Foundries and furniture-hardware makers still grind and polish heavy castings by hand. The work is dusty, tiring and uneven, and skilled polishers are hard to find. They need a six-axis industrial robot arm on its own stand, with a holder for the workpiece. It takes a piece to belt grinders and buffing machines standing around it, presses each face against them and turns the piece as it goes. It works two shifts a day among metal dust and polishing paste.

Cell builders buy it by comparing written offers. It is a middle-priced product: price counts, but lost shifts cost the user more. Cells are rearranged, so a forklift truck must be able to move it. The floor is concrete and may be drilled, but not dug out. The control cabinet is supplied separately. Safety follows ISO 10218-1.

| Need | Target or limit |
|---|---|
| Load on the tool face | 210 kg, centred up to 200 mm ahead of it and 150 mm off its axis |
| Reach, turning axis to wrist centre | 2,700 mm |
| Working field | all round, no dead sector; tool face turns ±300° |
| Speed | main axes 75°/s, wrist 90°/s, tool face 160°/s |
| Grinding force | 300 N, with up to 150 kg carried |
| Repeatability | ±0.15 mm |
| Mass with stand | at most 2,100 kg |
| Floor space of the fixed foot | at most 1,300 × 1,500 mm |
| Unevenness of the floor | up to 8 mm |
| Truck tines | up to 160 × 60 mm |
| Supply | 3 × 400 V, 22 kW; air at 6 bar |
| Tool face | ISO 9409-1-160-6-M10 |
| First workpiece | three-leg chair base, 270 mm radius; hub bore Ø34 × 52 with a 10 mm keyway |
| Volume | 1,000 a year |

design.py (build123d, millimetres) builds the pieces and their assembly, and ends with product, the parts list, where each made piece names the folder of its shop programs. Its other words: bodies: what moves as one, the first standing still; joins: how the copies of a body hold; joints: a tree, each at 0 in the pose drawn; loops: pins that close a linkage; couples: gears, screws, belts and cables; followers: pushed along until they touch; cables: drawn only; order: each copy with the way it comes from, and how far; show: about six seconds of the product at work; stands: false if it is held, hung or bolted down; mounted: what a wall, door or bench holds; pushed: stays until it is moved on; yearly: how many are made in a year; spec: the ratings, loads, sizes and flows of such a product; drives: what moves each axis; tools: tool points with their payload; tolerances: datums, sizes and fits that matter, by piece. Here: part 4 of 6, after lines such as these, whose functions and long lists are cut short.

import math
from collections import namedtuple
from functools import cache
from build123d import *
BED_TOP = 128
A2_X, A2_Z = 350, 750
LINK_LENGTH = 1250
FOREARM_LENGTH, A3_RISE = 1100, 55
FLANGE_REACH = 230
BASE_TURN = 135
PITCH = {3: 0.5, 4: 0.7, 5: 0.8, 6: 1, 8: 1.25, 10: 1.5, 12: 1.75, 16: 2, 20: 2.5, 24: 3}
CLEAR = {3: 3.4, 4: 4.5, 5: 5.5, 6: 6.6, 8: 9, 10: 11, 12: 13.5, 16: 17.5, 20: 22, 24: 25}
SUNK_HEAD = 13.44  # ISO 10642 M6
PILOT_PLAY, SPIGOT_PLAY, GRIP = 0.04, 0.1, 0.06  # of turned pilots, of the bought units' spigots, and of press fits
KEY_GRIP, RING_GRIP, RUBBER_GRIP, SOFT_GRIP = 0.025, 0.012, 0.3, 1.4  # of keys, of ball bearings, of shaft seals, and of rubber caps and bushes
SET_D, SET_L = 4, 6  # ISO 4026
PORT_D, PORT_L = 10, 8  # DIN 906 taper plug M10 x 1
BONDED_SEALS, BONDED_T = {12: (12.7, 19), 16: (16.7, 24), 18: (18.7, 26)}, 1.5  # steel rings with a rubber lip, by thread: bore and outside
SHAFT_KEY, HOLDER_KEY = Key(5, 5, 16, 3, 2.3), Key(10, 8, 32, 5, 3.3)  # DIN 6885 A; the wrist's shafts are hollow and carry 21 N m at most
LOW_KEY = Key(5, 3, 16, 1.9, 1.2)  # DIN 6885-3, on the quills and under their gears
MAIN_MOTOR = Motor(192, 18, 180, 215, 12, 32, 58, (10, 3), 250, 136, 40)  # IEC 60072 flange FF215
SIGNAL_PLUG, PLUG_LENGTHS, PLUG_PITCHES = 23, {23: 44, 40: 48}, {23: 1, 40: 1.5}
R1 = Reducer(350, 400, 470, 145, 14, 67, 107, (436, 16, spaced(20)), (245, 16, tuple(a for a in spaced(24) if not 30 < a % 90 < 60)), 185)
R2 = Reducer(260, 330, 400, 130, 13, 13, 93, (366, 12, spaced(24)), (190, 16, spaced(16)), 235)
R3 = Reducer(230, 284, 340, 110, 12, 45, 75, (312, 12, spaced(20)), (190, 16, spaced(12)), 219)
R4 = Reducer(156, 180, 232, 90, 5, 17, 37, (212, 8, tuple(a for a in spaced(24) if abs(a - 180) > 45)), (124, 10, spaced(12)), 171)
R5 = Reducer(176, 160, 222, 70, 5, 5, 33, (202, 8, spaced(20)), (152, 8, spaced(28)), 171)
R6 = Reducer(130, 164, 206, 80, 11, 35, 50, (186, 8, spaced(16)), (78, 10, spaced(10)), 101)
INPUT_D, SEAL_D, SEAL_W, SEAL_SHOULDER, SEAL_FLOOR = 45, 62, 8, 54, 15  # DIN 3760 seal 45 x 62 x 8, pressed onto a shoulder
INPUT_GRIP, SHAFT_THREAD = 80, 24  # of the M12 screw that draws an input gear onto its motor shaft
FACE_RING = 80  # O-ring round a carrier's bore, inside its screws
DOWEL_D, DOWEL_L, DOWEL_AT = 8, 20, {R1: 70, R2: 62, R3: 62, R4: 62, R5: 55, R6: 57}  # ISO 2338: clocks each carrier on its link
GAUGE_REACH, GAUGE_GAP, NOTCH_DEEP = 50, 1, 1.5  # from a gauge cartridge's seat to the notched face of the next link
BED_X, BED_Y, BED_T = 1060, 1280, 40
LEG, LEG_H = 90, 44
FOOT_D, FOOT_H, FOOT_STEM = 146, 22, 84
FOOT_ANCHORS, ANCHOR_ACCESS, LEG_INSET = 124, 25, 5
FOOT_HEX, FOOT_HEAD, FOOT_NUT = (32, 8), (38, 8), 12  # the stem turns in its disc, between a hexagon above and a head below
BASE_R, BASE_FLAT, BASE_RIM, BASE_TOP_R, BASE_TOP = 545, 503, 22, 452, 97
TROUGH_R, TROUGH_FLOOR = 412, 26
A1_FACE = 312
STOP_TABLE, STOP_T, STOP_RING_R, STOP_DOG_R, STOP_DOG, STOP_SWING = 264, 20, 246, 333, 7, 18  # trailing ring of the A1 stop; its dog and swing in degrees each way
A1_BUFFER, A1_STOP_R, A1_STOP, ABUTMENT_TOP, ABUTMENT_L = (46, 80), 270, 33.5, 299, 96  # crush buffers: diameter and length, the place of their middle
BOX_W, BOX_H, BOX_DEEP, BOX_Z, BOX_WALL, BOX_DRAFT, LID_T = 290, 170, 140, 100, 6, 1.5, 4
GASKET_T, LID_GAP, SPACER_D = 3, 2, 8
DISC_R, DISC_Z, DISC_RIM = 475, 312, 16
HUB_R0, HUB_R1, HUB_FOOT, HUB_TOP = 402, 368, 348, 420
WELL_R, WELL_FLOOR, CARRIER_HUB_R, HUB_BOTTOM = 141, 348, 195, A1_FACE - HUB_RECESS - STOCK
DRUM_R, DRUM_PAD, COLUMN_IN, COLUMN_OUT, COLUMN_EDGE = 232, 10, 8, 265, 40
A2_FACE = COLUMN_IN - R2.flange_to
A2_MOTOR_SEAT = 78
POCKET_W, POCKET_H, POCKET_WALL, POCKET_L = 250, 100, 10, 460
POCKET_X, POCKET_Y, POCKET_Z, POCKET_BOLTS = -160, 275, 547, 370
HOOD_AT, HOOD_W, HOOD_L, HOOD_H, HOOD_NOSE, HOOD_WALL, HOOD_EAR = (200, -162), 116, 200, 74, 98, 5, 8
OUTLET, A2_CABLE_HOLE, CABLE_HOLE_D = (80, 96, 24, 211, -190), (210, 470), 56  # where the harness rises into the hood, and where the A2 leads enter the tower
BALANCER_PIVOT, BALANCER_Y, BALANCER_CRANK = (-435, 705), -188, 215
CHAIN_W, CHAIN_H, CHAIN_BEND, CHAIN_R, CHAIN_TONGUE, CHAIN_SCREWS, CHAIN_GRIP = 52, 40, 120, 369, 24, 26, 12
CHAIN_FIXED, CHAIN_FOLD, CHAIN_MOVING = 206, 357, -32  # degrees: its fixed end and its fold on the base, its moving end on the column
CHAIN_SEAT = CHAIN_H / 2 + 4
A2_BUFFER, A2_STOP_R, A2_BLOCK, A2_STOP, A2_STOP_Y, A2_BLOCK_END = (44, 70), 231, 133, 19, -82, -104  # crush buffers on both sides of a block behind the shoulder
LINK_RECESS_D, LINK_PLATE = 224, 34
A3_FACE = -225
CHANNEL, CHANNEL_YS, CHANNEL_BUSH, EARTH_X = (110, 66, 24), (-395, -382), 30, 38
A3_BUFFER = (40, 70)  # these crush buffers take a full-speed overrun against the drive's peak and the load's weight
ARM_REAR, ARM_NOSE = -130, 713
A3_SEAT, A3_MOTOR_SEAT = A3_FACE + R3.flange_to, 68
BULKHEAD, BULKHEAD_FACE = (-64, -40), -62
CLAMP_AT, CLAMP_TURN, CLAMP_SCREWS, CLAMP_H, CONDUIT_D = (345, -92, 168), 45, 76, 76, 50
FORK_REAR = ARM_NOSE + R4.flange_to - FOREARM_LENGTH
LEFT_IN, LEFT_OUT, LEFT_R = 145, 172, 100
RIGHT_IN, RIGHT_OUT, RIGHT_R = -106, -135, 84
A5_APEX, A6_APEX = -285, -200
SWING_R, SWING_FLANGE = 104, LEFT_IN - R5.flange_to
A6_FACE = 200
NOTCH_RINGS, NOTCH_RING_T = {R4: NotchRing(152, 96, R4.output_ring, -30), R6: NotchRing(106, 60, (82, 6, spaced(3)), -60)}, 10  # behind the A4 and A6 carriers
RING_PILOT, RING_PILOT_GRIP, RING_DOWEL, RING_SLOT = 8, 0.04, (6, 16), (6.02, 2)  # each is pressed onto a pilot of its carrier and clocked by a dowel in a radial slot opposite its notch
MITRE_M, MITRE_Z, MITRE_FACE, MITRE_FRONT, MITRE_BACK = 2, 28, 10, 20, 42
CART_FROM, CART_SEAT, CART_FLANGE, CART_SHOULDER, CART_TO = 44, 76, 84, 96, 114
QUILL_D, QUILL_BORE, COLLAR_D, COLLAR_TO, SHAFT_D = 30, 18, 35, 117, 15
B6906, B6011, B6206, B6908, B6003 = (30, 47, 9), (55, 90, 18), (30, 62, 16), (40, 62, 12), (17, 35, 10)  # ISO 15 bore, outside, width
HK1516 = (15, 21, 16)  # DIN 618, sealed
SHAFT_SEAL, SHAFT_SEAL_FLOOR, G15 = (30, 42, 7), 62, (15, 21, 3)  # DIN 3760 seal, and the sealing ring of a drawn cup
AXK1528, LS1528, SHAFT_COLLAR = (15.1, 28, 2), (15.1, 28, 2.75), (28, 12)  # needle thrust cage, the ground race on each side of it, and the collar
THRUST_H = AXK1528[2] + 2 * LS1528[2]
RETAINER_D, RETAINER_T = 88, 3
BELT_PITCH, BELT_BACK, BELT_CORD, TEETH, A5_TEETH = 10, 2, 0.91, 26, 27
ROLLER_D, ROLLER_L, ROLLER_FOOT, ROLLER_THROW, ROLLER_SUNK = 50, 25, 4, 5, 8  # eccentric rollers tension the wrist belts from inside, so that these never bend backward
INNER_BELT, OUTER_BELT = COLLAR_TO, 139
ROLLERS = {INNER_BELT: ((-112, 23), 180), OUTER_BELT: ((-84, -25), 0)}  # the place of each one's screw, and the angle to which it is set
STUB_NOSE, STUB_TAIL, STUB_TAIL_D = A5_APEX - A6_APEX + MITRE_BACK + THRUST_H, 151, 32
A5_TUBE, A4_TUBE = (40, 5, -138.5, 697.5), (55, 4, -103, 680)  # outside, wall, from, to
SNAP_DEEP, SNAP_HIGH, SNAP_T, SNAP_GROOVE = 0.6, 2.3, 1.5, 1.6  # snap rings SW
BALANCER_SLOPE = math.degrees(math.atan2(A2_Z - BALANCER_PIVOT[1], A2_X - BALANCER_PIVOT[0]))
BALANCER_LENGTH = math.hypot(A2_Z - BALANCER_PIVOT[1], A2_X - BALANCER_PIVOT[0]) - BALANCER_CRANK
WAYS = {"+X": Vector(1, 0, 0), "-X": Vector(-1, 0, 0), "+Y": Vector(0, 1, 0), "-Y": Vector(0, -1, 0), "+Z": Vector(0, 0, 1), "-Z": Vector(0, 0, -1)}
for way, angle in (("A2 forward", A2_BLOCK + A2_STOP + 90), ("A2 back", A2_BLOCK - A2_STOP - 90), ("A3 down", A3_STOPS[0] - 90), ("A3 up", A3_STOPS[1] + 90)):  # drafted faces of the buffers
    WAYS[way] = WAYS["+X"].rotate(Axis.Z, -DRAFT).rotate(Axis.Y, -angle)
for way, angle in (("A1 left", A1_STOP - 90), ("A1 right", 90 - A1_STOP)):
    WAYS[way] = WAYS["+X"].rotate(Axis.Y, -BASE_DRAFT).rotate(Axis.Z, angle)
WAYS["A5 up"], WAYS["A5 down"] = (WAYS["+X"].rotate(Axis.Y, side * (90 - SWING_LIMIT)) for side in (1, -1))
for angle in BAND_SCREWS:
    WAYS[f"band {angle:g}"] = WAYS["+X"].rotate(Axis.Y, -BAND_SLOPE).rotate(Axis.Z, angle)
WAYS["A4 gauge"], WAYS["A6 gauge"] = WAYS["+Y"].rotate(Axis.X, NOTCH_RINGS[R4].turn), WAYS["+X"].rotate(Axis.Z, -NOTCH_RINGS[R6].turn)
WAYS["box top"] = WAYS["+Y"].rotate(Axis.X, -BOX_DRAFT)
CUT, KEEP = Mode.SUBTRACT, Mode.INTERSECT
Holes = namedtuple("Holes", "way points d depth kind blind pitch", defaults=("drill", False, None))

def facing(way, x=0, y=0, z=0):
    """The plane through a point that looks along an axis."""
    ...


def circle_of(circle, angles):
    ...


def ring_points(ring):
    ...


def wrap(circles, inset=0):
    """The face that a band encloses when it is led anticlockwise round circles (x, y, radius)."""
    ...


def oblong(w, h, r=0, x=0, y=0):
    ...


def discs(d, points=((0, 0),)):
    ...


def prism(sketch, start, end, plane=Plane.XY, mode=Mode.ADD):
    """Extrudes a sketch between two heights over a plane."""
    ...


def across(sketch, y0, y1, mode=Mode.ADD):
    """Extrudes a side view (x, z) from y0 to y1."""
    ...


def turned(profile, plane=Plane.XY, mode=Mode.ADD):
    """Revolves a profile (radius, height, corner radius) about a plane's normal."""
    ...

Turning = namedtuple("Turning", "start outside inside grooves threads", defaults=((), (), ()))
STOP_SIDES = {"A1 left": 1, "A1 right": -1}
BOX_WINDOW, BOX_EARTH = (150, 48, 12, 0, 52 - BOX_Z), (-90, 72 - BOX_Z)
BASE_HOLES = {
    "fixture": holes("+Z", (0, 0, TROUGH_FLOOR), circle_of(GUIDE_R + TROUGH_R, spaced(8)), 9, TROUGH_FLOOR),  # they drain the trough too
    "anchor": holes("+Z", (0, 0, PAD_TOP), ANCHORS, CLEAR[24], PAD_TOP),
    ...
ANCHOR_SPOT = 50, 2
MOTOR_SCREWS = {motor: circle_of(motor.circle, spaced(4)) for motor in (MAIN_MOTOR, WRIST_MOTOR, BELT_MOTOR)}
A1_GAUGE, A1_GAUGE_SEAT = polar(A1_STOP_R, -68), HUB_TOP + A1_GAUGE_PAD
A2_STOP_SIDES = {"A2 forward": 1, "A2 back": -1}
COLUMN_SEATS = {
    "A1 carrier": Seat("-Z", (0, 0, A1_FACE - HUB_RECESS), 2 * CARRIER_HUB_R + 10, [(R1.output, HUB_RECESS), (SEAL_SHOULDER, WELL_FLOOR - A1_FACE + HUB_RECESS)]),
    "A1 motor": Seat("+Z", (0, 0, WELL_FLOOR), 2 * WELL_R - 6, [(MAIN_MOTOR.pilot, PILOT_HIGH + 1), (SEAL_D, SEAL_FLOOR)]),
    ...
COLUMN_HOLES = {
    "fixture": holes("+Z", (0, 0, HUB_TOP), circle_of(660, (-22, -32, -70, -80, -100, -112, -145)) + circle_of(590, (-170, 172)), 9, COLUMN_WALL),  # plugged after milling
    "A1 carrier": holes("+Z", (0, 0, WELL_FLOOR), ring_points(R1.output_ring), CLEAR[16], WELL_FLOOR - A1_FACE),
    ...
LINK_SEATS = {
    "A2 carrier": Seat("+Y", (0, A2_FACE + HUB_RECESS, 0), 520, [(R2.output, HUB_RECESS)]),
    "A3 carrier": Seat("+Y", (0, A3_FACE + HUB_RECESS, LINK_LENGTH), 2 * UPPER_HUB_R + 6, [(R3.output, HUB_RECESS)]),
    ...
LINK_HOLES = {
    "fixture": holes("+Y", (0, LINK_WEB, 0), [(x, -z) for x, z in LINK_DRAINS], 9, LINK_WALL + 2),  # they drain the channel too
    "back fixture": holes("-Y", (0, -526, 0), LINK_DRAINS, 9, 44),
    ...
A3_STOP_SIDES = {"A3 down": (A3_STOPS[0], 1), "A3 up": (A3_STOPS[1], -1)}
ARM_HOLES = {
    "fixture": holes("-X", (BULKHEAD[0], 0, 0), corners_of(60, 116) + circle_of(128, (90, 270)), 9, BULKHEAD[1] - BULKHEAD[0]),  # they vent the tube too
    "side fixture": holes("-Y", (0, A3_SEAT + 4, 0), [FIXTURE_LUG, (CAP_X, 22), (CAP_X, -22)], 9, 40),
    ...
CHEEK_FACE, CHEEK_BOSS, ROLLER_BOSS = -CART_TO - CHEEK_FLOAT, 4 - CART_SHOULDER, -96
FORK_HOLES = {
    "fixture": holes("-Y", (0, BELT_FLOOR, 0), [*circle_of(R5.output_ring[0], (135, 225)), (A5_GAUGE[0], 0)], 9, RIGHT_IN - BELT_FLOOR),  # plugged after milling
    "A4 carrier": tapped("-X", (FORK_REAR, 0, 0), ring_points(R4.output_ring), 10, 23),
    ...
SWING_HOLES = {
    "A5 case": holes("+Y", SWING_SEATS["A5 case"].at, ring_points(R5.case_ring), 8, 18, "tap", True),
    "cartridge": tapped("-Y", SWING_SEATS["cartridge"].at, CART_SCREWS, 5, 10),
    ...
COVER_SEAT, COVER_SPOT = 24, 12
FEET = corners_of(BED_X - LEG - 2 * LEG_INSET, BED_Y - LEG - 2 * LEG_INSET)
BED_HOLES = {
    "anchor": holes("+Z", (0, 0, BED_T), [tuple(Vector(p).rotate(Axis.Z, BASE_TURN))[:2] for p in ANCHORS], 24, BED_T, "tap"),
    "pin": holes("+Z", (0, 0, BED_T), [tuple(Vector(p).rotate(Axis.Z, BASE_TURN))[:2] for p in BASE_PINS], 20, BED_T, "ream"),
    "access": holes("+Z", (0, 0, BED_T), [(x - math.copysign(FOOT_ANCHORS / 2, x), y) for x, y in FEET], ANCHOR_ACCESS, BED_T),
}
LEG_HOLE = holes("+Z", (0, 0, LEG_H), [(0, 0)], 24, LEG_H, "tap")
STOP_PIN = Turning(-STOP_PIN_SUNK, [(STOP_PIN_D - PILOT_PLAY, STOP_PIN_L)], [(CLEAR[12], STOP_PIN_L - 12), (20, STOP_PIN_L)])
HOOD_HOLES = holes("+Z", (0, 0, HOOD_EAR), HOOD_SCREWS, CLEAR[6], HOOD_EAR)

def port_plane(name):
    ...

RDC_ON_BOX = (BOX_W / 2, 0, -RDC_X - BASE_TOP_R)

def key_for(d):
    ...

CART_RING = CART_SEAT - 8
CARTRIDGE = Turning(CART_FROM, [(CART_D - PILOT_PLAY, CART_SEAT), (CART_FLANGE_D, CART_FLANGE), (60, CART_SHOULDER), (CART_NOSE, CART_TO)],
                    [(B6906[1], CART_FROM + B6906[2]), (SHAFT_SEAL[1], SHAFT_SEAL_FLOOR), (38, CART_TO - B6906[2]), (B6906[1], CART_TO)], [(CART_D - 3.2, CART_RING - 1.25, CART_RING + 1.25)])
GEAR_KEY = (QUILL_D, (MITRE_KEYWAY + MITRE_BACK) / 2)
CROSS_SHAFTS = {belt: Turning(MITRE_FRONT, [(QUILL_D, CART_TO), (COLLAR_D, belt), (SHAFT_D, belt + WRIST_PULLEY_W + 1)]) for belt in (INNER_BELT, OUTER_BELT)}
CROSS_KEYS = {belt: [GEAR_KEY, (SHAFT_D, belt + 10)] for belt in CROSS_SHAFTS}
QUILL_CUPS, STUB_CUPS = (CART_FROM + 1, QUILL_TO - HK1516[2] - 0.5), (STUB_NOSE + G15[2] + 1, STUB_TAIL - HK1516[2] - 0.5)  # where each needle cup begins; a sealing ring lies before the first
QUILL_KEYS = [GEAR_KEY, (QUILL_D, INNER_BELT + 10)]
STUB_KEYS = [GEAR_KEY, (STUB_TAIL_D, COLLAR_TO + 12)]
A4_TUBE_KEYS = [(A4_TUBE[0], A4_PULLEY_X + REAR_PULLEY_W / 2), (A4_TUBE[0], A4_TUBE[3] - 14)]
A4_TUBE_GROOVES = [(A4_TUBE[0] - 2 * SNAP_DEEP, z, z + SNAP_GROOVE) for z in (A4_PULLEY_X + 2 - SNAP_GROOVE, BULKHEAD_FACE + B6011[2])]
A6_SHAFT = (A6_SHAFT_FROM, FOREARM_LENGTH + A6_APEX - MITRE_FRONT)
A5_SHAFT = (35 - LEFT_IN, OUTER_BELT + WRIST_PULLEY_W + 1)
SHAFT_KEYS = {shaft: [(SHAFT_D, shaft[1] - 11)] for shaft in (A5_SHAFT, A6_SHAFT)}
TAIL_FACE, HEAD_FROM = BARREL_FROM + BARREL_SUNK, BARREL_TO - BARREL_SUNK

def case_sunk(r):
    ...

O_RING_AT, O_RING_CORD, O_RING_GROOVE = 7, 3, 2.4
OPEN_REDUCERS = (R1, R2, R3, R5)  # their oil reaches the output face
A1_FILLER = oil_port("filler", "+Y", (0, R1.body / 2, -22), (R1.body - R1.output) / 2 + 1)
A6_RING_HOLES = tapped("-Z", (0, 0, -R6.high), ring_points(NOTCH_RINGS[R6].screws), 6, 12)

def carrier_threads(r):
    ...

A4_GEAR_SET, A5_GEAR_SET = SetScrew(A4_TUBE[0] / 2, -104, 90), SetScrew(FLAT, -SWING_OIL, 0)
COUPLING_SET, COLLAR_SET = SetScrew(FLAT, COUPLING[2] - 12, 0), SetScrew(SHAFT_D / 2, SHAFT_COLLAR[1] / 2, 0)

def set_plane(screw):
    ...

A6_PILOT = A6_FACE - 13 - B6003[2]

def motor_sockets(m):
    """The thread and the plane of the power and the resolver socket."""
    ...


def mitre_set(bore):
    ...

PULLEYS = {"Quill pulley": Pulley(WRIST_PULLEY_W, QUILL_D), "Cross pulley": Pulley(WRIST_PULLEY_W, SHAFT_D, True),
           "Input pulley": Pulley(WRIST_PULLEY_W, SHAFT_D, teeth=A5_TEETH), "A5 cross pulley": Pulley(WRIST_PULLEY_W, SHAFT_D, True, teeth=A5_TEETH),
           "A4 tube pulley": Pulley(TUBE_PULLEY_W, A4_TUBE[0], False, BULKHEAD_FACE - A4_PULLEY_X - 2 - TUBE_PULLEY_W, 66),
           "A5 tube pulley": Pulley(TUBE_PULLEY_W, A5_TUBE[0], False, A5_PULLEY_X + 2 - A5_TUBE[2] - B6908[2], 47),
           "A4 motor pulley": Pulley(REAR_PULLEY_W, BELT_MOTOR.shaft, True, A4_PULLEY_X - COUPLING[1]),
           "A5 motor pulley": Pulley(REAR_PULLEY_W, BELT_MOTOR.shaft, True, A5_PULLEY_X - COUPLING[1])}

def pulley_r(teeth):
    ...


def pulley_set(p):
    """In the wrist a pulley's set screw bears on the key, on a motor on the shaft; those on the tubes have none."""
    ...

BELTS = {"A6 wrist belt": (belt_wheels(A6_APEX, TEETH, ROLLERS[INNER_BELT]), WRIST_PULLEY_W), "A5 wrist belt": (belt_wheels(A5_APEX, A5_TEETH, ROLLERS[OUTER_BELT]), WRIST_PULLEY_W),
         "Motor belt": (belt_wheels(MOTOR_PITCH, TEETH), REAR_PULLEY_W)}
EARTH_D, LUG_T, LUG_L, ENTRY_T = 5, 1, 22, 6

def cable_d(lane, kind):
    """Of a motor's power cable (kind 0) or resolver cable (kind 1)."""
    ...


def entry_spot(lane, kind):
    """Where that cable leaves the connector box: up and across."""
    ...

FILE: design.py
def make_entry_seal():  # grips each cable, and lets the purge air on into the base
    w, h, r = BOX_WINDOW[:3]
    with BuildPart() as seal:
        prism(oblong(w + 8, h + 4, r + 2) - discs(EARTH_D) - discs(3, [(60, 0)]), 0, ENTRY_T)
        prism(oblong(w + SOFT_GRIP, h + SOFT_GRIP, r + SOFT_GRIP / 2) - oblong(w - 6, h - 6, r - 3), -BOX_WALL + 0.5, 0)
        for lane in range(6):
            for kind in (0, 1):
                prism(discs(cable_d(lane, kind), [entry_spot(lane, kind)[::-1]]), 0, ENTRY_T, mode=CUT)
    return seal.part


EARTH_SPOT = (2, 18)


def chain_spot(lane, kind):
    """Where it lies in the energy chain: toward the middle of the fold, and outward. The thickest leads take the widest bend."""
    return (12, 19 - 7.6 * lane) if kind else (-10, 14 - 14 * lane) if lane < 3 else (2, 7 - 12 * (lane - 3))


def make_chain_bracket(side):  # its block grips each lead; side is -1 at the moving end, which lies the other way up
    with BuildPart() as bracket:
        prism(oblong(CHAIN_H / 2 + CHAIN_SEAT, CHAIN_W, 2, (CHAIN_H / 2 - CHAIN_SEAT) / 2), -CHAIN_GRIP, CHAIN_TONGUE)
        prism(oblong(CHAIN_H, CHAIN_W - 6), 0, CHAIN_TONGUE, mode=CUT)
        for d, (x, y) in [(EARTH_D, EARTH_SPOT), *((cable_d(lane, kind), chain_spot(lane, kind)) for lane in range(6) for kind in (0, 1))]:
            prism(discs(d, [(x, side * y)]), -CHAIN_GRIP, 0, mode=CUT)
        for y in (-CHAIN_SCREWS / 2, CHAIN_SCREWS / 2):
            turned([(0, 0), (SUNK_HEAD / 2, 0), (CLEAR[6] / 2, (CLEAR[6] - SUNK_HEAD) / 2), (CLEAR[6] / 2, -5), (0, -5)], facing("+X", -CHAIN_H / 2, y, CHAIN_TONGUE / 2), CUT)
    return bracket.part


def make_earth_lug():
    with BuildPart() as lug:
        prism(wrap([(0, 0, 6), (12, 0, 3)]) - discs(6.4), 0, LUG_T)
        prism(discs(7) - discs(EARTH_D), 11, LUG_L, facing("+X", z=3.6))
    return lug.part


def make_conduit_clamp():
    with BuildPart() as clamp:
        across(oblong(CLAMP_SCREWS + 22, CLAMP_H - 16, 4, 0, CLAMP_H / 2 - 8), -21, 21)
        across(discs(CONDUIT_D + 18, [(0, CLAMP_H / 2)]), -21, 21)
        across(discs(CONDUIT_D, [(0, CLAMP_H / 2)]), -21, 21, CUT)
        prism(discs(CLEAR[8], circle_of(CLAMP_SCREWS, (0, 180))), 0, CLAMP_H, mode=CUT)
    return clamp.part


# ================================================================ where the links stand
ROBOT = Location((0, 0, BED_TOP), (0, 0, -90))
BED = ROBOT * Pos(0, 0, -BED_T)
BASE = ROBOT * Rot(0, 0, BASE_TURN)
LINK = ROBOT * Pos(A2_X, 0, A2_Z)
ARM = LINK * Pos(0, 0, LINK_LENGTH - A3_RISE)
WRIST = ARM * Pos(FOREARM_LENGTH, 0, 0)


def on(frame, way, x=0, y=0, z=0, turn=0):
    return frame * facing(way, x, y, z).location * Rot(0, 0, turn)


def up(frame, z):
    return frame * Pos(0, 0, z)


FLANGE = on(WRIST, "-Z", z=-FLANGE_REACH)
BOX = on(BASE, "-X", -BASE_TOP_R, 0, BOX_Z, 180)
RDC = on(BOX, "+X", *RDC_ON_BOX)
HOOD = ROBOT * Pos(*HOOD_AT, HUB_TOP)
CHAIN_ENDS = {"base": BASE * Rot(0, 0, CHAIN_FIXED) * Plane((CHAIN_R, 0, TROUGH_FLOOR + CHAIN_SEAT), (0, 0, 1), (0, 1, 0)).location,
              "column": ROBOT * Rot(0, 0, CHAIN_MOVING) * Plane((CHAIN_R, 0, DISC_Z - CHAIN_SEAT), (0, 0, -1), (0, 1, 0)).location}
PLATE = on(ARM, "-X", ARM_REAR)
BALANCER = ROBOT * Pos(BALANCER_PIVOT[0], BALANCER_Y, BALANCER_PIVOT[1]) * Rot(0, 90 - BALANCER_SLOPE, 0)
HEAD, EYE = up(BALANCER, HEAD_FROM), up(BALANCER, BALANCER_LENGTH)
POCKETS = [on(ROBOT, "+Z", POCKET_X, side * (POCKET_Y + POCKET_W / 2), POCKET_Z, 90 - 90 * side) for side in (1, -1)]
HALF_TOOTH = 180 / MITRE_Z
SHAFTS = on(ARM, "+X")
STUB_AT, A6_DRIVER_AT = on(WRIST, "-X", A5_APEX), on(WRIST, "-X", A6_APEX)
A5_CROSS_AT, A6_CROSS_AT, QUILL_AT = (on(WRIST, "-Y", x, turn=turn + HALF_TOOTH) for x, turn in ((A5_APEX, 0), (A6_APEX, 0), (0, 180)))
A5_INPUT_AT, A6_INPUT_AT = on(WRIST, "-Y", turn=90), on(WRIST, "-Z")

# ================================================================ parts list
PIECES, PLACES, JOINS = {}, {}, []
BODIES = {"base": []}
ORANGE, BLACK = "#f2761e paint", "black paint"
IRON, ALLOY, MILD, C45 = "ductile iron", "aluminium A356", "mild steel S235", "steel C45"


def part(name, what, body, *places):
    """Lists copies of a piece on a body, and gives their names."""
    PIECES.setdefault(name, what if "bought" in what else {"folder": name.lower().replace(" ", "_"), **what})
    known = PLACES.setdefault(name, [])
    names = [f"{name}-{len(known) + k + 1}" for k in range(len(places))]
    known.extend(places)
    BODIES.setdefault(body, []).extend(names)
    return names


def made(material, finish, *threaded):
    """A made piece, with the tapped holes or turned studs by which it screws to others."""
    threads = [thread(False, h.d, p, p - WAYS[h.way] * h.depth, h.pitch) for h in threaded if isinstance(h, Holes) for p in h.points]
    threads += [thread(True, d, (0, 0, z0), (0, 0, z1), pitch) for t in threaded if isinstance(t, Turning) for d, pitch, z0, z1 in t.threads]
    return {"material": material, "finish": finish, **({"threads": threads} if threads else {})}


def bought(name, finish="steel", material="steel", **more):
    return {"bought": name, "finish": finish, "material": material, **more}


def thread(male, d, start, end, pitch=None):
    return {"male": male, "d": d, "pitch": pitch or PITCH[d], "from": list(start), "to": list(end)}


def stud(d, length, pitch=None):
    return [thread(True, d, (0, 0, 0), (0, 0, -length), pitch)]


def over(frame, group, lift=0):
    """The places of what stands on a group of holes."""
    return [up(on(frame, group.way, *p), lift) for p in group.points]


def under(frame, group, drop):
    return [place * Rot(180, 0, 0) for place in over(frame, group, -drop)]


def screws(name, d, length, body, places, finish="blackened steel", standard="ISO4762"):
    """Cap screws are class 12.9 and hexagon bolts 10.9; all but the earth screws go in with thread lock."""
    return part(name, {"bought": f"{standard} M{d}x{length}", "finish": finish}, body, *places)


def join(how, hosts, *guests):
    JOINS.extend([copy, hosts[0], how] for names in guests for copy in names)


def place_of(copy):
    name, _, number = copy.rpartition("-")
    return PLACES[name][int(number) - 1]


def point(frame, x=0, y=0, z=0):
    return [round(v, 3) for v in (frame * Pos(x, y, z)).position]


def heading(frame, x=0, y=0, z=1):
    return [round(v, 6) for v in ((frame * Pos(x, y, z)).position - frame.position).normalized()]


def put(names, travel, frame=None, way=(0, 0, 1)):
    """A step of assembly: from along a frame's axis, by default the first copy's own; from behind if the travel is negative."""
    return {"put": names, "from": heading(frame or place_of(names[0]), *(Vector(way) * travel)), "travel": abs(travel)}


def each(names, travel, way=(0, 0, 1)):
    return [put([name], travel, way=way) for name in names]


def round_corner(name, *moves):
    """A step in several straight moves, each (frame, x, y, z), from its place outward."""
    return {"put": [name], "path": [[Vector(move).length * v for v in heading(frame, *move)] for frame, *move in moves]}


def group(name, steps, travel, frame, way=(0, 0, 1)):
    return [{"group": name, "steps": steps}, put(["@" + name], travel, frame, way)]


def first(names):
    return {"put": names}


def stretched(names):  # an endless belt is slipped over its pulleys while it is slack
    return {"put": names, "in_place": "wound"}


def o_ring(name, bore, cord, body, *places):
    return part(name, {"bought": f"ORING {bore:g}x{cord}", "material": "rubber NBR"}, body, *places)


def bonded_seals(d, body, *places):
    return part(f"Bonded seal M{d}", bought("bonded seal {} x {} x {}, steel ring with NBR lip, 630 bar".format(*BONDED_SEALS[d], BONDED_T), "zinc steel"), body, *places)


def set_thread(screw):
    plane = set_plane(screw)
    return [thread(False, SET_D, plane.origin, plane.origin + SET_L * plane.z_dir)]


def set_screw(body, frame, screw, outside):
    """The step that locks a hub on its shaft; outside is the radius from which the screw comes."""
    what = {"bought": f"ISO4026 M{SET_D}x{SET_L}", "finish": "blackened steel"}
    return put(part("Set screw, thread lock", what, body, up(frame * set_plane(screw).location, SET_L)), outside - screw.tip + 2)


def taper_plugs(body, frame, *ports):
    what = bought("taper screw plug DIN 906 M10 x 1", grams=4, threads=stud(PORT_D, PORT_L, 1))
    return each(part("Gear case plug", what, body, *[place for port in ports for place in over(frame, port, -1.5)]), 14)


def blanking_plugs(body, host, places):
    plugs = part("Blanking plug", bought("push-in blanking plug for a 9 mm hole", "#f2761e plastic", "TPE", grams=1), body, *places)
    join("press", host, plugs)
    return put(plugs, 20)


def earth(name, length, body, place, *turns):
    """Ring terminals under a screw of their own, on bare metal."""
    lugs = part("Earth lug", bought("ring terminal M6, 4 mm2", "tin", "copper", grams=2), body, *[up(place, k * LUG_T) * Rot(0, 0, turn) for k, turn in enumerate(turns)])
    return [*each(lugs, 20), put(screws(name, 6, length, body, [up(place, len(turns) * LUG_T)], "zinc steel"), 40)]


def reducer(axis, r, size, kilos, frame, bodies, input_at, finish):
    """A cycloidal reducer with its O-ring; bodies carry its case, carrier and input gear. Gives the steps that prepare it."""
    bearings = "angular-contact turntable bearings for 25 kN m" if r is R1 else "angular-contact main bearings"
    name = f"cycloidal reducer {size}, ratio {r.ratio}, with two {bearings} and output seal" + ", closed by input seals and filled for life" * (r is R4)
    filler = [thread(False, PORT_D, p, p - WAYS["+Y"] * (PORT_L + 4), 1) for p in A1_FILLER["filler"].points if r is R1]
    tappings = {R4: [], R6: [carrier_threads(r), A6_RING_HOLES]}.get(r, [carrier_threads(r)])
    threads = [thread(False, h.d, p, p - WAYS[h.way] * h.depth) for h in tappings for p in h.points]
    unit = part(f"{axis} reducer case", bought(name, finish, grams=1000 * kilos[0], threads=filler), bodies[0], frame)
    unit += part(f"{axis} reducer carrier", bought(name, grams=1000 * kilos[1], threads=threads), bodies[1], frame)
    hub = {R4: A4_GEAR_SET, R5: A5_GEAR_SET}.get(r)  # these two carry their input gears; the others' come loose
    gear = part(f"{axis} input gear", bought(name, grams=1000 * kilos[2], threads=set_thread(hub) if hub else []), bodies[2], input_at)
    ring = o_ring(f"{axis} O ring", r.body - 2 * O_RING_GROOVE, O_RING_CORD, bodies[0], up(frame, -r.flange_to - O_RING_AT))
    steps = [first(unit + gear * bool(hub)), put(ring, -r.high)]
    if r in OPEN_REDUCERS:
        steps.append(put(o_ring("Carrier O ring", FACE_RING, O_RING_CORD, bodies[1], up(frame, O_RING_CORD / 2 - O_RING_GROOVE)), 20))
    return steps if r is R5 else [*steps, dowel(axis, r, bodies[1])]


def dowel(axis, r, body):
    carrier = [f"{axis} reducer carrier-1"]
    pin = part("Carrier dowel", {"bought": f"ISO2338 {DOWEL_D}x{DOWEL_L}"}, body, place_of(*carrier) * Pos(DOWEL_AT[r], 0, -DOWEL_L / 2))
    join("press", carrier, pin)
    return put(pin, 50)


def notch_ring(axis, r, body, frame, travel):
    place = up(frame, -r.high - NOTCH_RING_T) * Rot(0, 0, NOTCH_RINGS[r].turn)
    pin = part("Notch ring dowel", {"bought": "ISO2338 {}x{}".format(*RING_DOWEL)}, body, place * Pos(-NOTCH_RINGS[r].screws[0] / 2, 0, NOTCH_RING_T - RING_DOWEL[1] / 2))
    ring = part(f"{axis} notch ring", made(MILD, "blackened steel"), body, place)
    join("press", [f"{axis} reducer carrier-1"], pin, ring)
    return [put(pin, -20), put(ring, -travel)]

def case_screws(axis, r, length, body, frame, group, finish="blackened steel"):
    return screws(f"{axis} case screw", group.d, length, body, over(frame, group, r.flange_to - r.flange_from - case_sunk(r)), finish)


MOTORS = {}


def motor(axis, m, frame, body, rotor_body):
    """A servo motor with its screws and the harness's plugs: gives its parts, and the steps that fasten and connect it."""
    main = m is MAIN_MOTOR
    name = f"AC servo motor {axis}, 400 V, " + (f"6.5 kW, 26 N m, 3300 rpm, with {70 if axis == 'A2' else 30} N m" if main else "2.3 kW, 9 N m, 3200 rpm, with 12 N m") + " holding brake 24 V and resolver"
    kilos = (16.5, 7, 3.2 if axis == "A2" else 2.2, 0.3) if main else (8, 3, 1.2, 0.3)
    sockets = [thread(True, d, s.origin, s.origin + 14 * s.z_dir, PLUG_PITCHES[d]) for d, s in motor_sockets(m)]
    MOTORS[axis] = [up(frame * s.location, PLUG_LENGTHS[d]) for d, s in motor_sockets(m)]
    unit = part(f"{axis} motor stator", bought(name, BLACK, grams=1000 * kilos[0], threads=sockets), body, frame)
    centre = [thread(False, 12, (0, 0, -m.shaft_length), (0, 0, SHAFT_THREAD - m.shaft_length))] * main
    unit += part(f"{axis} motor rotor", bought(name, grams=1000 * kilos[1], threads=centre), rotor_body, frame)
    unit += part(f"{axis} brake", bought(name, "blackened steel", grams=1000 * kilos[2]), body, frame)
    unit += part(f"{axis} resolver", bought(name, "copper", grams=1000 * kilos[3]), body, frame)
    fixing = screws("Main motor screw" if main else "Wrist motor screw", m.screw, 35 if main else 30, body, [frame * Pos(*p, m.flange) for p in MOTOR_SCREWS[m]])
    kinds = (("Main power", "6 poles, 630 V 70 A") if main else ("Power", "6 poles, 630 V 36 A"), ("Resolver", "12 poles"))
    plugs = [part(f"{kind} plug", bought(f"keyed M{d} {kind.lower()} plug, {poles}", "blackened steel", "zinc", grams=120 if d == SIGNAL_PLUG else 380,
                                         threads=[thread(False, d, (0, 0, 1), (0, 0, 14), PLUG_PITCHES[d])]), body, frame * socket.location)[0]
             for (kind, poles), (d, socket) in zip(kinds, motor_sockets(m))]
    return unit, [put(fixing, m.length + 40), put(plugs, 20)]


def main_motor(axis, frame, body, travel):
    """A main motor gets its input gear on the bench, and goes in and out with it through the shaft seal."""
    unit, fasten = motor(axis, MAIN_MOTOR, frame, body, f"{axis} rotor")
    seat = on(frame, "-Z", z=-MAIN_MOTOR.shaft_length - INPUT_GRIP)
    seal = bonded_seals(12, f"{axis} rotor", seat)  # keeps the reducer's oil out of the gear's bore and keyway
    screw = screws("Input gear screw, thread lock", 12, INPUT_GRIP + 20, f"{axis} rotor", [up(seat, BONDED_T)])
    return group(f"{axis} motor", [first(unit), put([f"{axis} input gear-1"], -80), put(seal, 160), put(screw, 260)], travel, frame) + fasten


def bearing(name, size, place, outer_body, inner_body, kind="deep-groove ball"):
    what = bought(f"{kind} bearing {name}-2RS, {size[0]} x {size[1]} x {size[2]}")
    return part(f"Bearing {name} outer ring", what, outer_body, place), part(f"Bearing {name} inner ring", what, inner_body, place)


def needles(name, size, body, *places):
    return part(f"Needle bearing {name}", bought(f"drawn-cup needle bearing {name}{'-2RS' * (size is HK1516)}, {size[0]} x {size[1]} x {size[2]}"), body, *places)


KEY_NAMES = {SHAFT_KEY: ("Key", "6885"), LOW_KEY: ("Low key", "6885-3"), HOLDER_KEY: ("Holder key", "6885")}


def keys(shaft, body, frame, seats, along=0, size=None):
    """Presses a key into each seat of a shaft; in a housing it first comes so far along the shaft."""
    names = []
    for d, z in seats:
        key = size or key_for(d)
        name, standard = KEY_NAMES[key]
        names += part(name, bought(f"parallel key DIN {standard} A {key.width} x {key.high} x {key.length}"), body, on(frame, "+X", d / 2 - key.sunk, 0, z))
    join("press", shaft, names)
    return [round_corner(name, (frame, 8, 0, 0), (frame, 0, 0, along)) for name in names] if along else each(names, 30)


def thrust_bearing(frame, travel):
    """A needle cage between two hardened and ground races, threaded onto the A6 drive shaft."""
    races = part("Thrust race", bought("bearing washer LS1528, 15 x 28 x 2.75, hardened and ground", grams=9), "A6 rotor", frame, up(frame, THRUST_H - LS1528[2]))
    cage = part("Thrust bearing", bought("needle thrust cage AXK1528, 15 x 28 x 2", grams=4), "A6 rotor", up(frame, LS1528[2]))
    return each([races[0], *cage, races[1]], travel)


def snap_ring(tube, body, groove, travel):
    d = round(groove[0] + 2 * SNAP_DEEP)
    ring = part(f"Snap ring {d}", bought(f"snap ring SW{d}, a circlip without lugs", "blackened steel", "spring steel", flexible=True), body, up(SHAFTS, groove[1]))
    join("snap", tube, ring)
    return put(ring, travel)


def keeper(body, place, frame, tapping, travel):
    return [put(part("Bearing keeper", made(MILD, "blackened steel"), body, place), travel),
            put(screws("Retainer screw, thread lock", 5, 12, body, over(frame, tapping, RETAINER_T)), travel)]


def mitre_gear(bore, body, frame):
    what = bought(f"ground mitre gear, module {MITRE_M}, {MITRE_Z} teeth, case-hardened, bore {bore} with {SHAFT_KEY.width} mm keyway{' in its hub only' * (bore == QUILL_D)}", threads=set_thread(mitre_set(bore)))
    return [put(part(f"Mitre gear bore {bore}", what, body, frame), -100), set_screw(body, frame, mitre_set(bore), 23)]


def pulley(name, body, frame, travel):
    screw = pulley_set(PULLEYS[name])
    what = bought(f"toothed pulley AT10, {PULLEYS[name].teeth} teeth, bore {PULLEYS[name].bore} with keyway, for {name.lower()}", threads=set_thread(screw) if screw else [])
    steps = [put(part(name, what, body, frame), travel)]
    return [*steps, set_screw(body, frame, screw, round(pulley_r(PULLEYS[name].teeth)) + 4)] if screw else steps


def belt(name, body, frame):
    wheels, width = BELTS[name]
    length = BELT_PITCH * round(wrap(wheels, -BELT_CORD).wire().length / BELT_PITCH)
    return stretched(part(name, bought(f"toothed belt AT10, {width - 4} mm wide, {length} long, polyurethane with steel cords", "#d9d2b8 plastic", "TPU"), body, frame))


def roller(body, plane):
    """A tension roller; its eccentric is turned until the belt is taut, then clamped by its screw."""
    what = bought(f"eccentric tension roller {ROLLER_D} x {ROLLER_L} on a sealed needle bearing")
    frame = over(WRIST, FORK_HOLES[f"roller {plane}"])[0] * Rot(0, 0, ROLLERS[plane][1])
    return [put(part("Roller eccentric", what, "wrist", frame) + part("Roller ring", what, body, frame * Pos(ROLLER_THROW, 0, 0)), 50),
            put(screws("Roller screw, thread lock", 6, 30, "wrist", [up(frame, ROLLER_L - ROLLER_SUNK)]), 60)]


def shim(body, frame):
    return part("Gear shim", bought("ground shim ring 30 x 36 x 2"), body, up(frame, MITRE_BACK))


def cartridge(name, shaft, body, frame, seats, host, tapping, cups_at=()):
    """A shaft in two ball bearings and a lip seal, with its shimmed mitre gear, built on the bench and screwed into its housing."""
    square = frame * Rot(0, 0, 0 if frame is STUB_AT else -HALF_TOOTH)
    sleeve = part("Gear cartridge", made(C45, "blackened steel"), host, square)
    rings = [bearing("6906", B6906, up(square, z), host, body) for z in (CART_FROM, CART_TO - B6906[2])]
    for outer, inner in rings:
        join("press", sleeve, outer)
        join("press", shaft, inner)
    steps = [first(sleeve), put(o_ring("Cartridge O ring", CARTRIDGE.grooves[0][0], 2, host, up(square, CART_RING)), -40),
             put(lip_seal("Cartridge seal", SHAFT_SEAL, host, sleeve, on(square, "-Z", z=SHAFT_SEAL_FLOOR)), 40), put(sum(rings[0], []), -30), put(sum(rings[1], []), 30), put(shaft, 200),
             put(shim(body, frame), -100), *keys(shaft, body, frame, seats), *mitre_gear(QUILL_D, body, frame)]
    if cups_at:  # a second shaft runs inside it
        cups = needles("HK1516", HK1516, body, *[up(frame, z) for z in cups_at])
        join("press", shaft, cups)
        steps += [put(cups[:1], -50), put(cups[1:], 30), put(lip_seal("Sealing ring G15", G15, body, shaft, on(frame, "-Z", z=cups_at[0])), 35)]
    return [*group(name, steps, 200, frame), put(screws("Cartridge screw", 5, 16, host, over(WRIST, tapping, CART_FLANGE - CART_SEAT)), 90)]


# The feelers drop into their notches with A1 at 155, A2 at 20, A3 at 22, and A4, A5 and A6 at 0 degrees.
def gauge(body, frame, tapping, name="Gauge cartridge", reach=GAUGE_REACH):
    what = bought(f"mastering gauge cartridge M12 with sprung feeler and cap, reach {reach}", grams=40 + reach // 2, threads=stud(12, 11))
    return put(part(name, what, body, *over(frame, tapping)), reach + 2)


def crush_buffers(axis, size, rating, body, frame, tappings):
    what = bought(f"one-shot crush buffer {size[0]} x {size[1]}, {rating}, M10 stud", "blackened steel", grams=size[0] * size[1] // 10, threads=stud(10, 15))
    return each(part(f"{axis} crush buffer", what, body, *[over(frame, tapping)[0] for tapping in tappings]), 18)


def oil_plug(body, places):
    return each(part("Oil plug", bought("magnetic screw plug DIN 908 M16 x 1.5 with bonded seal", grams=25, threads=stud(16, 12, 1.5)), body, *places), 30)


def lid(name, gasket, frame, tapping):
    """A lid on its foam gasket; its screws draw it down onto spacers that sit in the gasket's holes."""
    rim = up(frame, tapping.points[0].Z)
    return [put(part(gasket, made("foam", "black foam"), "base", rim), 20), put(part("Lid spacer", bought(f"spacer ring 5.3 x {SPACER_D} x {LID_GAP}"), "base", *over(frame, tapping)), 20),
            put(part(name, made(MILD, BLACK), "base", up(rim, LID_GAP)), 30), put(screws("Lid screw", 5, 16, "base", over(frame, tapping, LID_GAP + LID_T), "zinc steel"), 30)]


def lip_seal(name, size, body, host, *places):
    kind = "sealing ring G" if size[2] < 5 else "radial shaft seal DIN 3760"
    seals = part(name, bought("{} {} x {} x {}".format(kind, *size), "black rubber", "rubber FKM"), body, *places)
    join("press", host, seals)
    return seals


def chain_bracket(name, body, frame, tapping):
    what = bought(f"{name.lower()} with strain relief, for a circular energy chain {CHAIN_W} x {CHAIN_H}, R{CHAIN_BEND}", "black plastic", "PA6", grams=40)
    return [put(part(name, what, body, CHAIN_ENDS[body]), 300, way=(1, 0, 0)),
            put(screws("Chain screw", 6, 16, body, over(frame, tapping, CHAIN_SEAT - CHAIN_H / 2), standard="ISO10642"), 300)]


def input_seal(body, host, place):
    return lip_seal("Input seal", (INPUT_D, SEAL_D, SEAL_W), body, host, place)


# ---------------------------------------------------------------- bed and base
bed = part("Bed plate", made(MILD, "#3a3330 paint"), "base", BED)
legs = part("Bed leg", made(MILD, "#3a3330 paint", LEG_HOLE), "base", *[BED * Pos(*p, -LEG_H) for p in FEET])
join("weld", bed, legs)
foot_nuts = part("Foot lock nut", {"bought": "ISO4035 M24"}, "base", *[BED * Pos(*p, -LEG_H - FOOT_NUT) for p in FEET])
FOOT, FOOT_PLACES = "bolt-down levelling foot 150 with a captive M24 stem that turns in it", [ROBOT * Pos(*p, -BED_TOP) for p in FEET]
feet = part("Levelling foot", bought(FOOT, "#66756c paint", grams=2000), "base", *FOOT_PLACES)
stems = part("Foot stem", bought(FOOT, "zinc steel", grams=370, threads=[thread(True, 24, (0, 0, FOOT_H + FOOT_HEX[1]), (0, 0, FOOT_STEM))]), "base", *FOOT_PLACES)
bed_plugs = part("Bed plug", bought(f"flush push-in plug for a {ANCHOR_ACCESS} mm hole", "#3a3330 plastic", "TPE", grams=4), "base", *over(BED, BED_HOLES["access"]))
base_pins = part("Base pin", {"bought": "ISO2338 20x60"}, "base", *over(BED, BED_HOLES["pin"], -30))
join("press", bed, base_pins, bed_plugs)
base = part("Base frame", made(IRON, ORANGE), "base", BASE)
ORDER = [first(bed), put(legs, -60), put(foot_nuts, -40), *(put([foot, stem], -100) for foot, stem in zip(feet, stems)), put(bed_plugs, 20), put(base_pins, 60), put(base, 100),
         put(screws("Anchor bolt", 24, 70, "base", over(BASE, BASE_HOLES["anchor"], -ANCHOR_SPOT[1]), standard="ISO4017"), 140)]

# ---------------------------------------------------------------- A1
A1_MOTOR = on(ROBOT, "+Z", z=WELL_FLOOR, turn=-90)
ORDER += group("A1 reducer", reducer("A1", R1, "700", (66, 52, 1.1), up(ROBOT, A1_FACE), ("base", "column", "A1 rotor"), A1_MOTOR, BLACK), 200, ROBOT)
PLACES["A1 reducer case"] = [up(BASE, A1_FACE)]
column = part("Rotating column", made(IRON, ORANGE), "column", ROBOT)
stop_pin = part("Stop pin", made("alloy steel 42CrMo4", "blackened steel"), "column", on(ROBOT, "-Z", *COLUMN_SEATS["stop pin"].at))
stop_lever = part("Stop lever", made("alloy steel 42CrMo4", "blackened steel"), "stop lever", up(BASE, STOP_TABLE))
hood = part("Cable hood", made(ALLOY, BLACK), "column", HOOD)
port_grommets = part("Conduit holder", bought("split slide-in conduit holder, size 48", "black rubber", "rubber NBR", grams=50), "column", HOOD * port_plane("conduit").location)
port_grommets += part("Twin grommet", bought("split slide-in grommet 42 x 42, gripping leads of 12 and 7", "black rubber", "rubber NBR", grams=25), "column",
                      *[HOOD * port_plane(axis).location for axis in ("A1", "A2")])
tower_grommet = part("Cable grommet", bought(f"split cable grommet {CABLE_HOLE_D}, gripping leads of 12 and 7", "black rubber", "rubber NBR"), "column",
                     on(ROBOT, "-Y", A2_CABLE_HOLE[0], COLUMN_IN, A2_CABLE_HOLE[1], 180))
join("press", column, tower_grommet)
ORDER += [put(case_screws("A1", R1, 65, "base", BASE, BASE_HOLES["reducer"]), 160),
          *crush_buffers("A1", A1_BUFFER, "130 kN, 6.9 kJ", "base", BASE, [BASE_HOLES[way] for way in STOP_SIDES]), put(stop_lever, 60),
          put(part("Stop pivot", bought("shoulder screw ISO 7379 20 x 20, M16", "blackened steel", threads=stud(16, 22)), "base", *over(BASE, BASE_HOLES["stop"])), 80),
          *taper_plugs("base", BASE, BASE_HOLES["drain"]), *taper_plugs("base", up(BASE, A1_FACE), A1_FILLER["filler"]),
          *chain_bracket("Fixed end bracket", "base", BASE, BASE_HOLES["chain"]),
          *group("column", [first(column), put(stop_pin, 90), put(screws("A1 stop screw", 12, 120, "column", [up(place_of(*stop_pin), STOP_PIN.inside[0][1])]), 140),
                            blanking_plugs("column", column, over(ROBOT, COLUMN_HOLES["fixture"])), *chain_bracket("Moving end bracket", "column", ROBOT, COLUMN_HOLES["chain"])], 200, ROBOT),
          put(screws("A1 carrier screw", 16, 60, "column", over(ROBOT, COLUMN_HOLES["A1 carrier"])), 720),
          put(input_seal("column", column, on(A1_MOTOR, "-Z", z=SEAL_W - SEAL_FLOOR)), -700), *main_motor("A1", A1_MOTOR, "column", 820),
          gauge("column", ROBOT, COLUMN_HOLES["gauge"], "Long gauge cartridge", A1_GAUGE_SEAT - ABUTMENT_TOP),
          put(tower_grommet, 30), *group("hood", [first(hood), put(port_grommets, -100, HOOD)], 40, HOOD),
          put(screws("Hood screw", 6, 20, "column", over(HOOD, HOOD_HOLES)), 120)]

# ---------------------------------------------------------------- A2
A2_MOTOR, A2_OUTPUT = on(LINK, "+Y", y=A2_MOTOR_SEAT, turn=90), on(LINK, "-Y", y=A2_FACE)
ORDER += group("A2 reducer", reducer("A2", R2, "500", (36, 38, 1.5), A2_OUTPUT, ("column", "link arm", "A2 rotor"), A2_MOTOR, "#35322c paint"), 300, A2_OUTPUT)
link = part("Link arm", made(IRON, ORANGE), "link arm", LINK)
bushes = part("Conduit bush", bought("split conduit bush 110 x 66, size 48", "black rubber", "rubber NBR", grams=85), "link arm",
              LINK * Pos(0, CHANNEL_YS[0], 125), LINK * Pos(0, CHANNEL_YS[1], LINK_LENGTH - 125) * Rot(180, 0, 0))
crank_pin = part("Crank pin", made("alloy steel 42CrMo4", "steel"), "link arm", on(LINK, "-Y", *LINK_SEATS["ear"].at))
join("press", link, bushes, crank_pin)
ORDER += [put(case_screws("A2", R2, 90, "column", ROBOT, COLUMN_HOLES["A2 case"]), 160),
          *crush_buffers("A2", A2_BUFFER, "100 kN, 4.6 kJ", "column", ROBOT, [COLUMN_HOLES[way] for way in A2_STOP_SIDES]),
          *group("link arm", [first(link), put(crank_pin, 80)], 300, A2_OUTPUT),
          put(screws("A2 carrier screw", 16, 60, "link arm", under(LINK, LINK_HOLES["A2 carrier"], LINK_PLATE), ORANGE), 420),
          put(input_seal("column", column, on(A2_MOTOR, "-Z", z=SEAL_W - SEAL_FLOOR)), -260), *main_motor("A2", A2_MOTOR, "column", 400),
          *oil_plug("column", over(ROBOT, COLUMN_HOLES["A2 oil"])),
          *(round_corner(name, (LINK, 0, 0, z), (LINK, 0, -240, 0)) for name, z in zip(bushes, (-120, 120)))]

# ---------------------------------------------------------------- A3
A3_MOTOR, A3_OUTPUT = on(ARM, "+Y", 0, A3_MOTOR_SEAT, A3_RISE, 90), on(ARM, "-Y", 0, A3_FACE, A3_RISE)
arm = part("Forearm", made(ALLOY, ORANGE), "forearm", ARM)
plate_pins = part("Plate pin", {"bought": "ISO2338 6x16"}, "forearm", *over(ARM, ARM_HOLES["plate pin"], -8))
join("press", arm, plate_pins)
ORDER += group("forearm", [
    first(arm), put(plate_pins, 30), put(input_seal("forearm", arm, on(ARM, "-Y", 0, A3_SEAT + 52, A3_RISE)), 120),
    *group("A3 reducer", reducer("A3", R3, "380", (19, 24, 3), A3_OUTPUT, ("forearm", "link arm", "A3 rotor"), A3_MOTOR, ORANGE), 320, A3_OUTPUT),
    put(case_screws("A3", R3, 55, "forearm", ARM, ARM_HOLES["A3 case"], ORANGE), 120),
    *crush_buffers("A3", A3_BUFFER, "85 kN, 3.9 kJ", "forearm", ARM, [ARM_HOLES[way] for way in A3_STOP_SIDES]),
    *taper_plugs("forearm", ARM, ARM_HOLES["A3 oil"]), blanking_plugs("forearm", arm, over(ARM, ARM_HOLES["side fixture"], -22)[1:]),
    gauge("forearm", ARM, ARM_HOLES["A3 gauge"]), put(screws("Fin screw", 6, 10, "forearm", over(ARM, ARM_HOLES["fin"]), "zinc steel"), 20)], -200, A3_OUTPUT)
ORDER += [put(screws("A3 carrier screw", 16, 60, "link arm", under(LINK, LINK_HOLES["A3 carrier"], LINK_PLATE), ORANGE), 260), *main_motor("A3", A3_MOTOR, "forearm", 420),
          *earth("Link earth screw", 10, "link arm", *over(LINK, LINK_HOLES["earth"]), -90),
          *oil_plug("link arm", under(LINK, LINK_HOLES["A2 oil"], LINK_PLATE) + under(LINK, LINK_HOLES["A3 oil"], LINK_PLATE)),
          put(part("Conduit clamp", bought("conduit clamp, size 48", "#f2761e plastic", "PA6", grams=160), "forearm", on(ARM, "+Z", *CLAMP_AT, CLAMP_TURN)), 140),
          put(screws("Clamp screw", 8, 75, "forearm", over(ARM, ARM_HOLES["clamp"], CLAMP_H - 16)), 140)]

# ---------------------------------------------------------------- swing housing with the A5 and A6 reducers
A4_OUTPUT, A5_OUTPUT, A6_OUTPUT = on(WRIST, "+X", FORK_REAR), on(WRIST, "+Y", y=LEFT_IN), on(WRIST, "-Z", z=-A6_FACE)
swing = part("Swing housing", made(ALLOY, ORANGE), "swing", WRIST)
a6_steps = reducer("A6", R6, "80", (5, 6, 1.1), A6_OUTPUT, ("swing", "flange", "A6 input"), A6_INPUT_AT, ORANGE)
a6_input = ["A6 input gear-1"]
outer, inner = bearing("6206", B6206, up(A6_INPUT_AT, CART_FROM), "swing", "A6 input")
join("press", swing, outer)
pilot_rings = bearing("6003", B6003, up(A6_INPUT_AT, A6_PILOT), "flange", "A6 input")
join("press", a6_input, inner, pilot_rings[1])
a6_steps += [*notch_ring("A6", R6, "flange", A6_OUTPUT, 30), put(screws("Notch ring screw, thread lock", 6, 20, "flange", over(A6_OUTPUT, A6_RING_HOLES, NOTCH_RING_T)), 40)]
input_steps = [first(a6_input), put(outer + inner, -60), put(sum(pilot_rings, []), 30), put(shim("A6 input", A6_INPUT_AT), -40), *keys(a6_input, "A6 input", A6_INPUT_AT, [GEAR_KEY])]
gear_on, gear_locked = mitre_gear(QUILL_D, "A6 input", A6_INPUT_AT)
swing_steps = [first(swing), *taper_plugs("swing", WRIST, SWING_HOLES["drain"]), *group("A6 input", input_steps, 200, A6_INPUT_AT),
               put(part("Bearing retainer", made(MILD, "blackened steel"), "swing", up(A6_INPUT_AT, CART_FROM + B6206[2])), 160),
               put(screws("Retainer screw, thread lock", 5, 12, "swing", over(WRIST, SWING_HOLES["retainer"], RETAINER_T)), 140),
               round_corner(*gear_on["put"], (WRIST, 0, 0, 26), (WRIST, 0, 180, 0)), gear_locked,
               *group("A6 reducer", a6_steps, 200, A6_OUTPUT), put(case_screws("A6", R6, 30, "swing", WRIST, SWING_HOLES["A6 case"], ORANGE), 80),
               *group("A5 reducer", reducer("A5", R5, "125", (4.5, 8, 0.3), A5_OUTPUT, ("swing", "wrist", "A5 input"), A5_INPUT_AT, ORANGE), 100, A5_OUTPUT),
               put(case_screws("A5", R5, 35, "swing", WRIST, SWING_HOLES["A5 case"]), 60)]

# ---------------------------------------------------------------- fork, gears and belts
# The fork and the swing housing hold fluid grease, which the latter shares with the A5 and A6 reducers; belt cover, motor plate and side cap are bedded on sealant.
SHAFT_STEEL, GROUND_STOCK = made("alloy steel 42CrMo4", "steel"), made("hardened shaft steel", "steel")
fork = part("Wrist fork", made(ALLOY, ORANGE), "wrist", WRIST)
side_cap = part("Side cap", made("aluminium 6061-T6", ORANGE), "wrist", on(WRIST, "-Y", y=LEFT_OUT))
quill = part("A6 quill", SHAFT_STEEL, "A6 quill", QUILL_AT)
a6_cross = part("A6 cross shaft", SHAFT_STEEL, "A6 cross", A6_CROSS_AT)
a5_cross = part("A5 cross shaft", SHAFT_STEEL, "A5 cross", A5_CROSS_AT)
a5_stub = part("A5 stub shaft", SHAFT_STEEL, "A5 tube", STUB_AT)
a5_input = part("A5 input shaft", GROUND_STOCK, "A5 input", A5_INPUT_AT)
a6_shaft = part("A6 drive shaft", GROUND_STOCK, "A6 rotor", SHAFTS)
a5_tube = part("A5 drive tube", GROUND_STOCK, "A5 tube", SHAFTS)
a4_tube = part("A4 drive tube", GROUND_STOCK, "A4 tube", SHAFTS)
cheek_rings = bearing("6011", B6011, up(A5_INPUT_AT, CART_SHOULDER), "wrist", "swing")
tube_rings = bearing("6011", B6011, up(SHAFTS, BULKHEAD_FACE), "forearm", "A4 tube")
inner_tube_rings = bearing("6908", B6908, up(SHAFTS, A5_TUBE[2]), "forearm", "A5 tube")
bearing_cup = part("Bearing cup", made(C45, "blackened steel"), "forearm", SHAFTS)
# the A6 drive shaft is located both ways in the A5 stub shaft, beside its gear; its motor's shaft is free to slide in the coupling
REAR_THRUST = up(STUB_AT, STUB_TAIL + PILOT_PLAY)
collar = part("Shaft collar", bought("hardened shaft collar 15 x 28 x 12", threads=set_thread(COLLAR_SET)), "A6 rotor", up(REAR_THRUST, THRUST_H))
coupling = part("A6 coupling", bought("sleeve coupling 19 keyed to 15 flatted", threads=set_thread(COUPLING_SET)), "A6 rotor", SHAFTS)
BELT_SIDE = on(WRIST, "-Y")
wrist_steps = [
    first(fork), blanking_plugs("wrist", fork, over(WRIST, FORK_HOLES["fixture"])),
    *each(part("Wrist buffer", bought("polyurethane stop buffer 20 x 8, 92 Shore A, M6 stud", "black rubber", "TPU", grams=8, threads=stud(6, 10)), "wrist",
               *over(WRIST, FORK_HOLES["A5 up"]), *over(WRIST, FORK_HOLES["A5 down"])), 40),
    *group("swing housing", swing_steps, 300, WRIST, (1, 0, 0)), gauge("swing", WRIST, SWING_HOLES["gauge"]), dowel("A5", R5, "wrist"), put(side_cap, -60),
    put(screws("A5 carrier screw", 8, 30, "wrist", over(WRIST, FORK_HOLES["A5 carrier"]), ORANGE), 60),
    *cartridge("A6 quill", quill, "A6 quill", QUILL_AT, QUILL_KEYS, "swing", SWING_HOLES["cartridge"], QUILL_CUPS), put(sum(cheek_rings, []), 60),
    *keeper("wrist", on(WRIST, "-Y", y=CHEEK_FACE, turn=45), WRIST, FORK_HOLES["keeper"], 60),
    *group("A6 drive shaft", [first(a6_shaft), *keys(a6_shaft, "A6 rotor", SHAFTS, SHAFT_KEYS[A6_SHAFT]), *mitre_gear(SHAFT_D, "A6 rotor", A6_DRIVER_AT),
                              *thrust_bearing(up(A6_DRIVER_AT, MITRE_BACK), 1000)], -200, SHAFTS),
    *cartridge("A5 stub", a5_stub, "A5 tube", STUB_AT, STUB_KEYS, "wrist", FORK_HOLES["input"], STUB_CUPS),

    *thrust_bearing(REAR_THRUST, 800), put(collar, 800), set_screw("A6 rotor", place_of(collar[0]), COLLAR_SET, 15), put(coupling, -60), set_screw("A6 rotor", SHAFTS, COUPLING_SET, 14),
    *cartridge("A6 cross", a6_cross, "A6 cross", A6_CROSS_AT, CROSS_KEYS[INNER_BELT], "wrist", FORK_HOLES["A6 cross"]),
    *cartridge("A5 cross", a5_cross, "A5 cross", A5_CROSS_AT, CROSS_KEYS[OUTER_BELT], "wrist", FORK_HOLES["A5 cross"]),
    *pulley("Quill pulley", "A6 quill", up(QUILL_AT, INNER_BELT), 50), *pulley("Cross pulley", "A6 cross", up(A6_CROSS_AT, INNER_BELT), 50),
    belt("A6 wrist belt", "wrist", up(BELT_SIDE, INNER_BELT)), *roller("A6 roller", INNER_BELT),
    put(a5_input, 300), set_screw("A5 input", A5_INPUT_AT, A5_GEAR_SET, SWING_R + 2), *taper_plugs("swing", WRIST, SWING_HOLES["oil"]),
    *keys(a5_input, "A5 input", A5_INPUT_AT, SHAFT_KEYS[A5_SHAFT]),
    *pulley("Input pulley", "A5 input", up(A5_INPUT_AT, OUTER_BELT), 50), *pulley("A5 cross pulley", "A5 cross", up(A5_CROSS_AT, OUTER_BELT), 50),
    belt("A5 wrist belt", "wrist", up(BELT_SIDE, OUTER_BELT)), *roller("A5 roller", OUTER_BELT),
    put(part("Belt cover", made(ALLOY, ORANGE), "wrist", on(WRIST, "-Y", y=RIGHT_OUT)), 60),
    put(screws("Cover screw", 6, 35, "wrist", over(WRIST, FORK_HOLES["cover"], COVER_SEAT)), 60), gauge("wrist", WRIST, FORK_HOLES["gauge"]),
    *taper_plugs("wrist", WRIST, FORK_HOLES["oil +Z"], FORK_HOLES["oil -Z"]),
    put(a5_tube, -1000),
    *group("A4 reducer", reducer("A4", R4, "120 hollow", (5.5, 7.5, 0.6), A4_OUTPUT, ("forearm", "wrist", "A4 tube"), A4_OUTPUT, ORANGE) + notch_ring("A4", R4, "wrist", A4_OUTPUT, 30), -1000, SHAFTS),
    put(screws("A4 carrier screw", 10, 120, "wrist", over(WRIST, FORK_HOLES["A4 carrier"], R4.high + NOTCH_RING_T)), 140),
    *group("A4 drive tube", [first(a4_tube), snap_ring(a4_tube, "A4 tube", A4_TUBE_GROOVES[1], -70), *keys(a4_tube, "A4 tube", SHAFTS, A4_TUBE_KEYS[1:])], -1000, SHAFTS),
    set_screw("A4 tube", A4_OUTPUT, A4_GEAR_SET, 36)]
for step in wrist_steps:
    if step.get("put") == ["@A5 stub"]:
        step["travel"] = 1100  # it is threaded over the A6 drive shaft
join("press", fork, side_cap, cheek_rings[0])
join("press", ["Gear cartridge-1"], cheek_rings[1])
join("press", arm, tube_rings[0])
join("press", a4_tube, tube_rings[1])
join("press", bearing_cup, inner_tube_rings[0])
join("press", a5_tube, inner_tube_rings[1])
ORDER += group("wrist", wrist_steps, 1000, SHAFTS)
# A4 is turned by hand until a flat side of the fork lies over each of these screws, and a straight key passes.
for name, (y, z) in zip(case_screws("A4", R4, 35, "forearm", ARM, ARM_HOLES["A4 case"], ORANGE), ring_points(R4.case_ring)):
    ORDER.append(round_corner(name, (ARM, 38, 0, 0), (ARM, 0, y, z)))
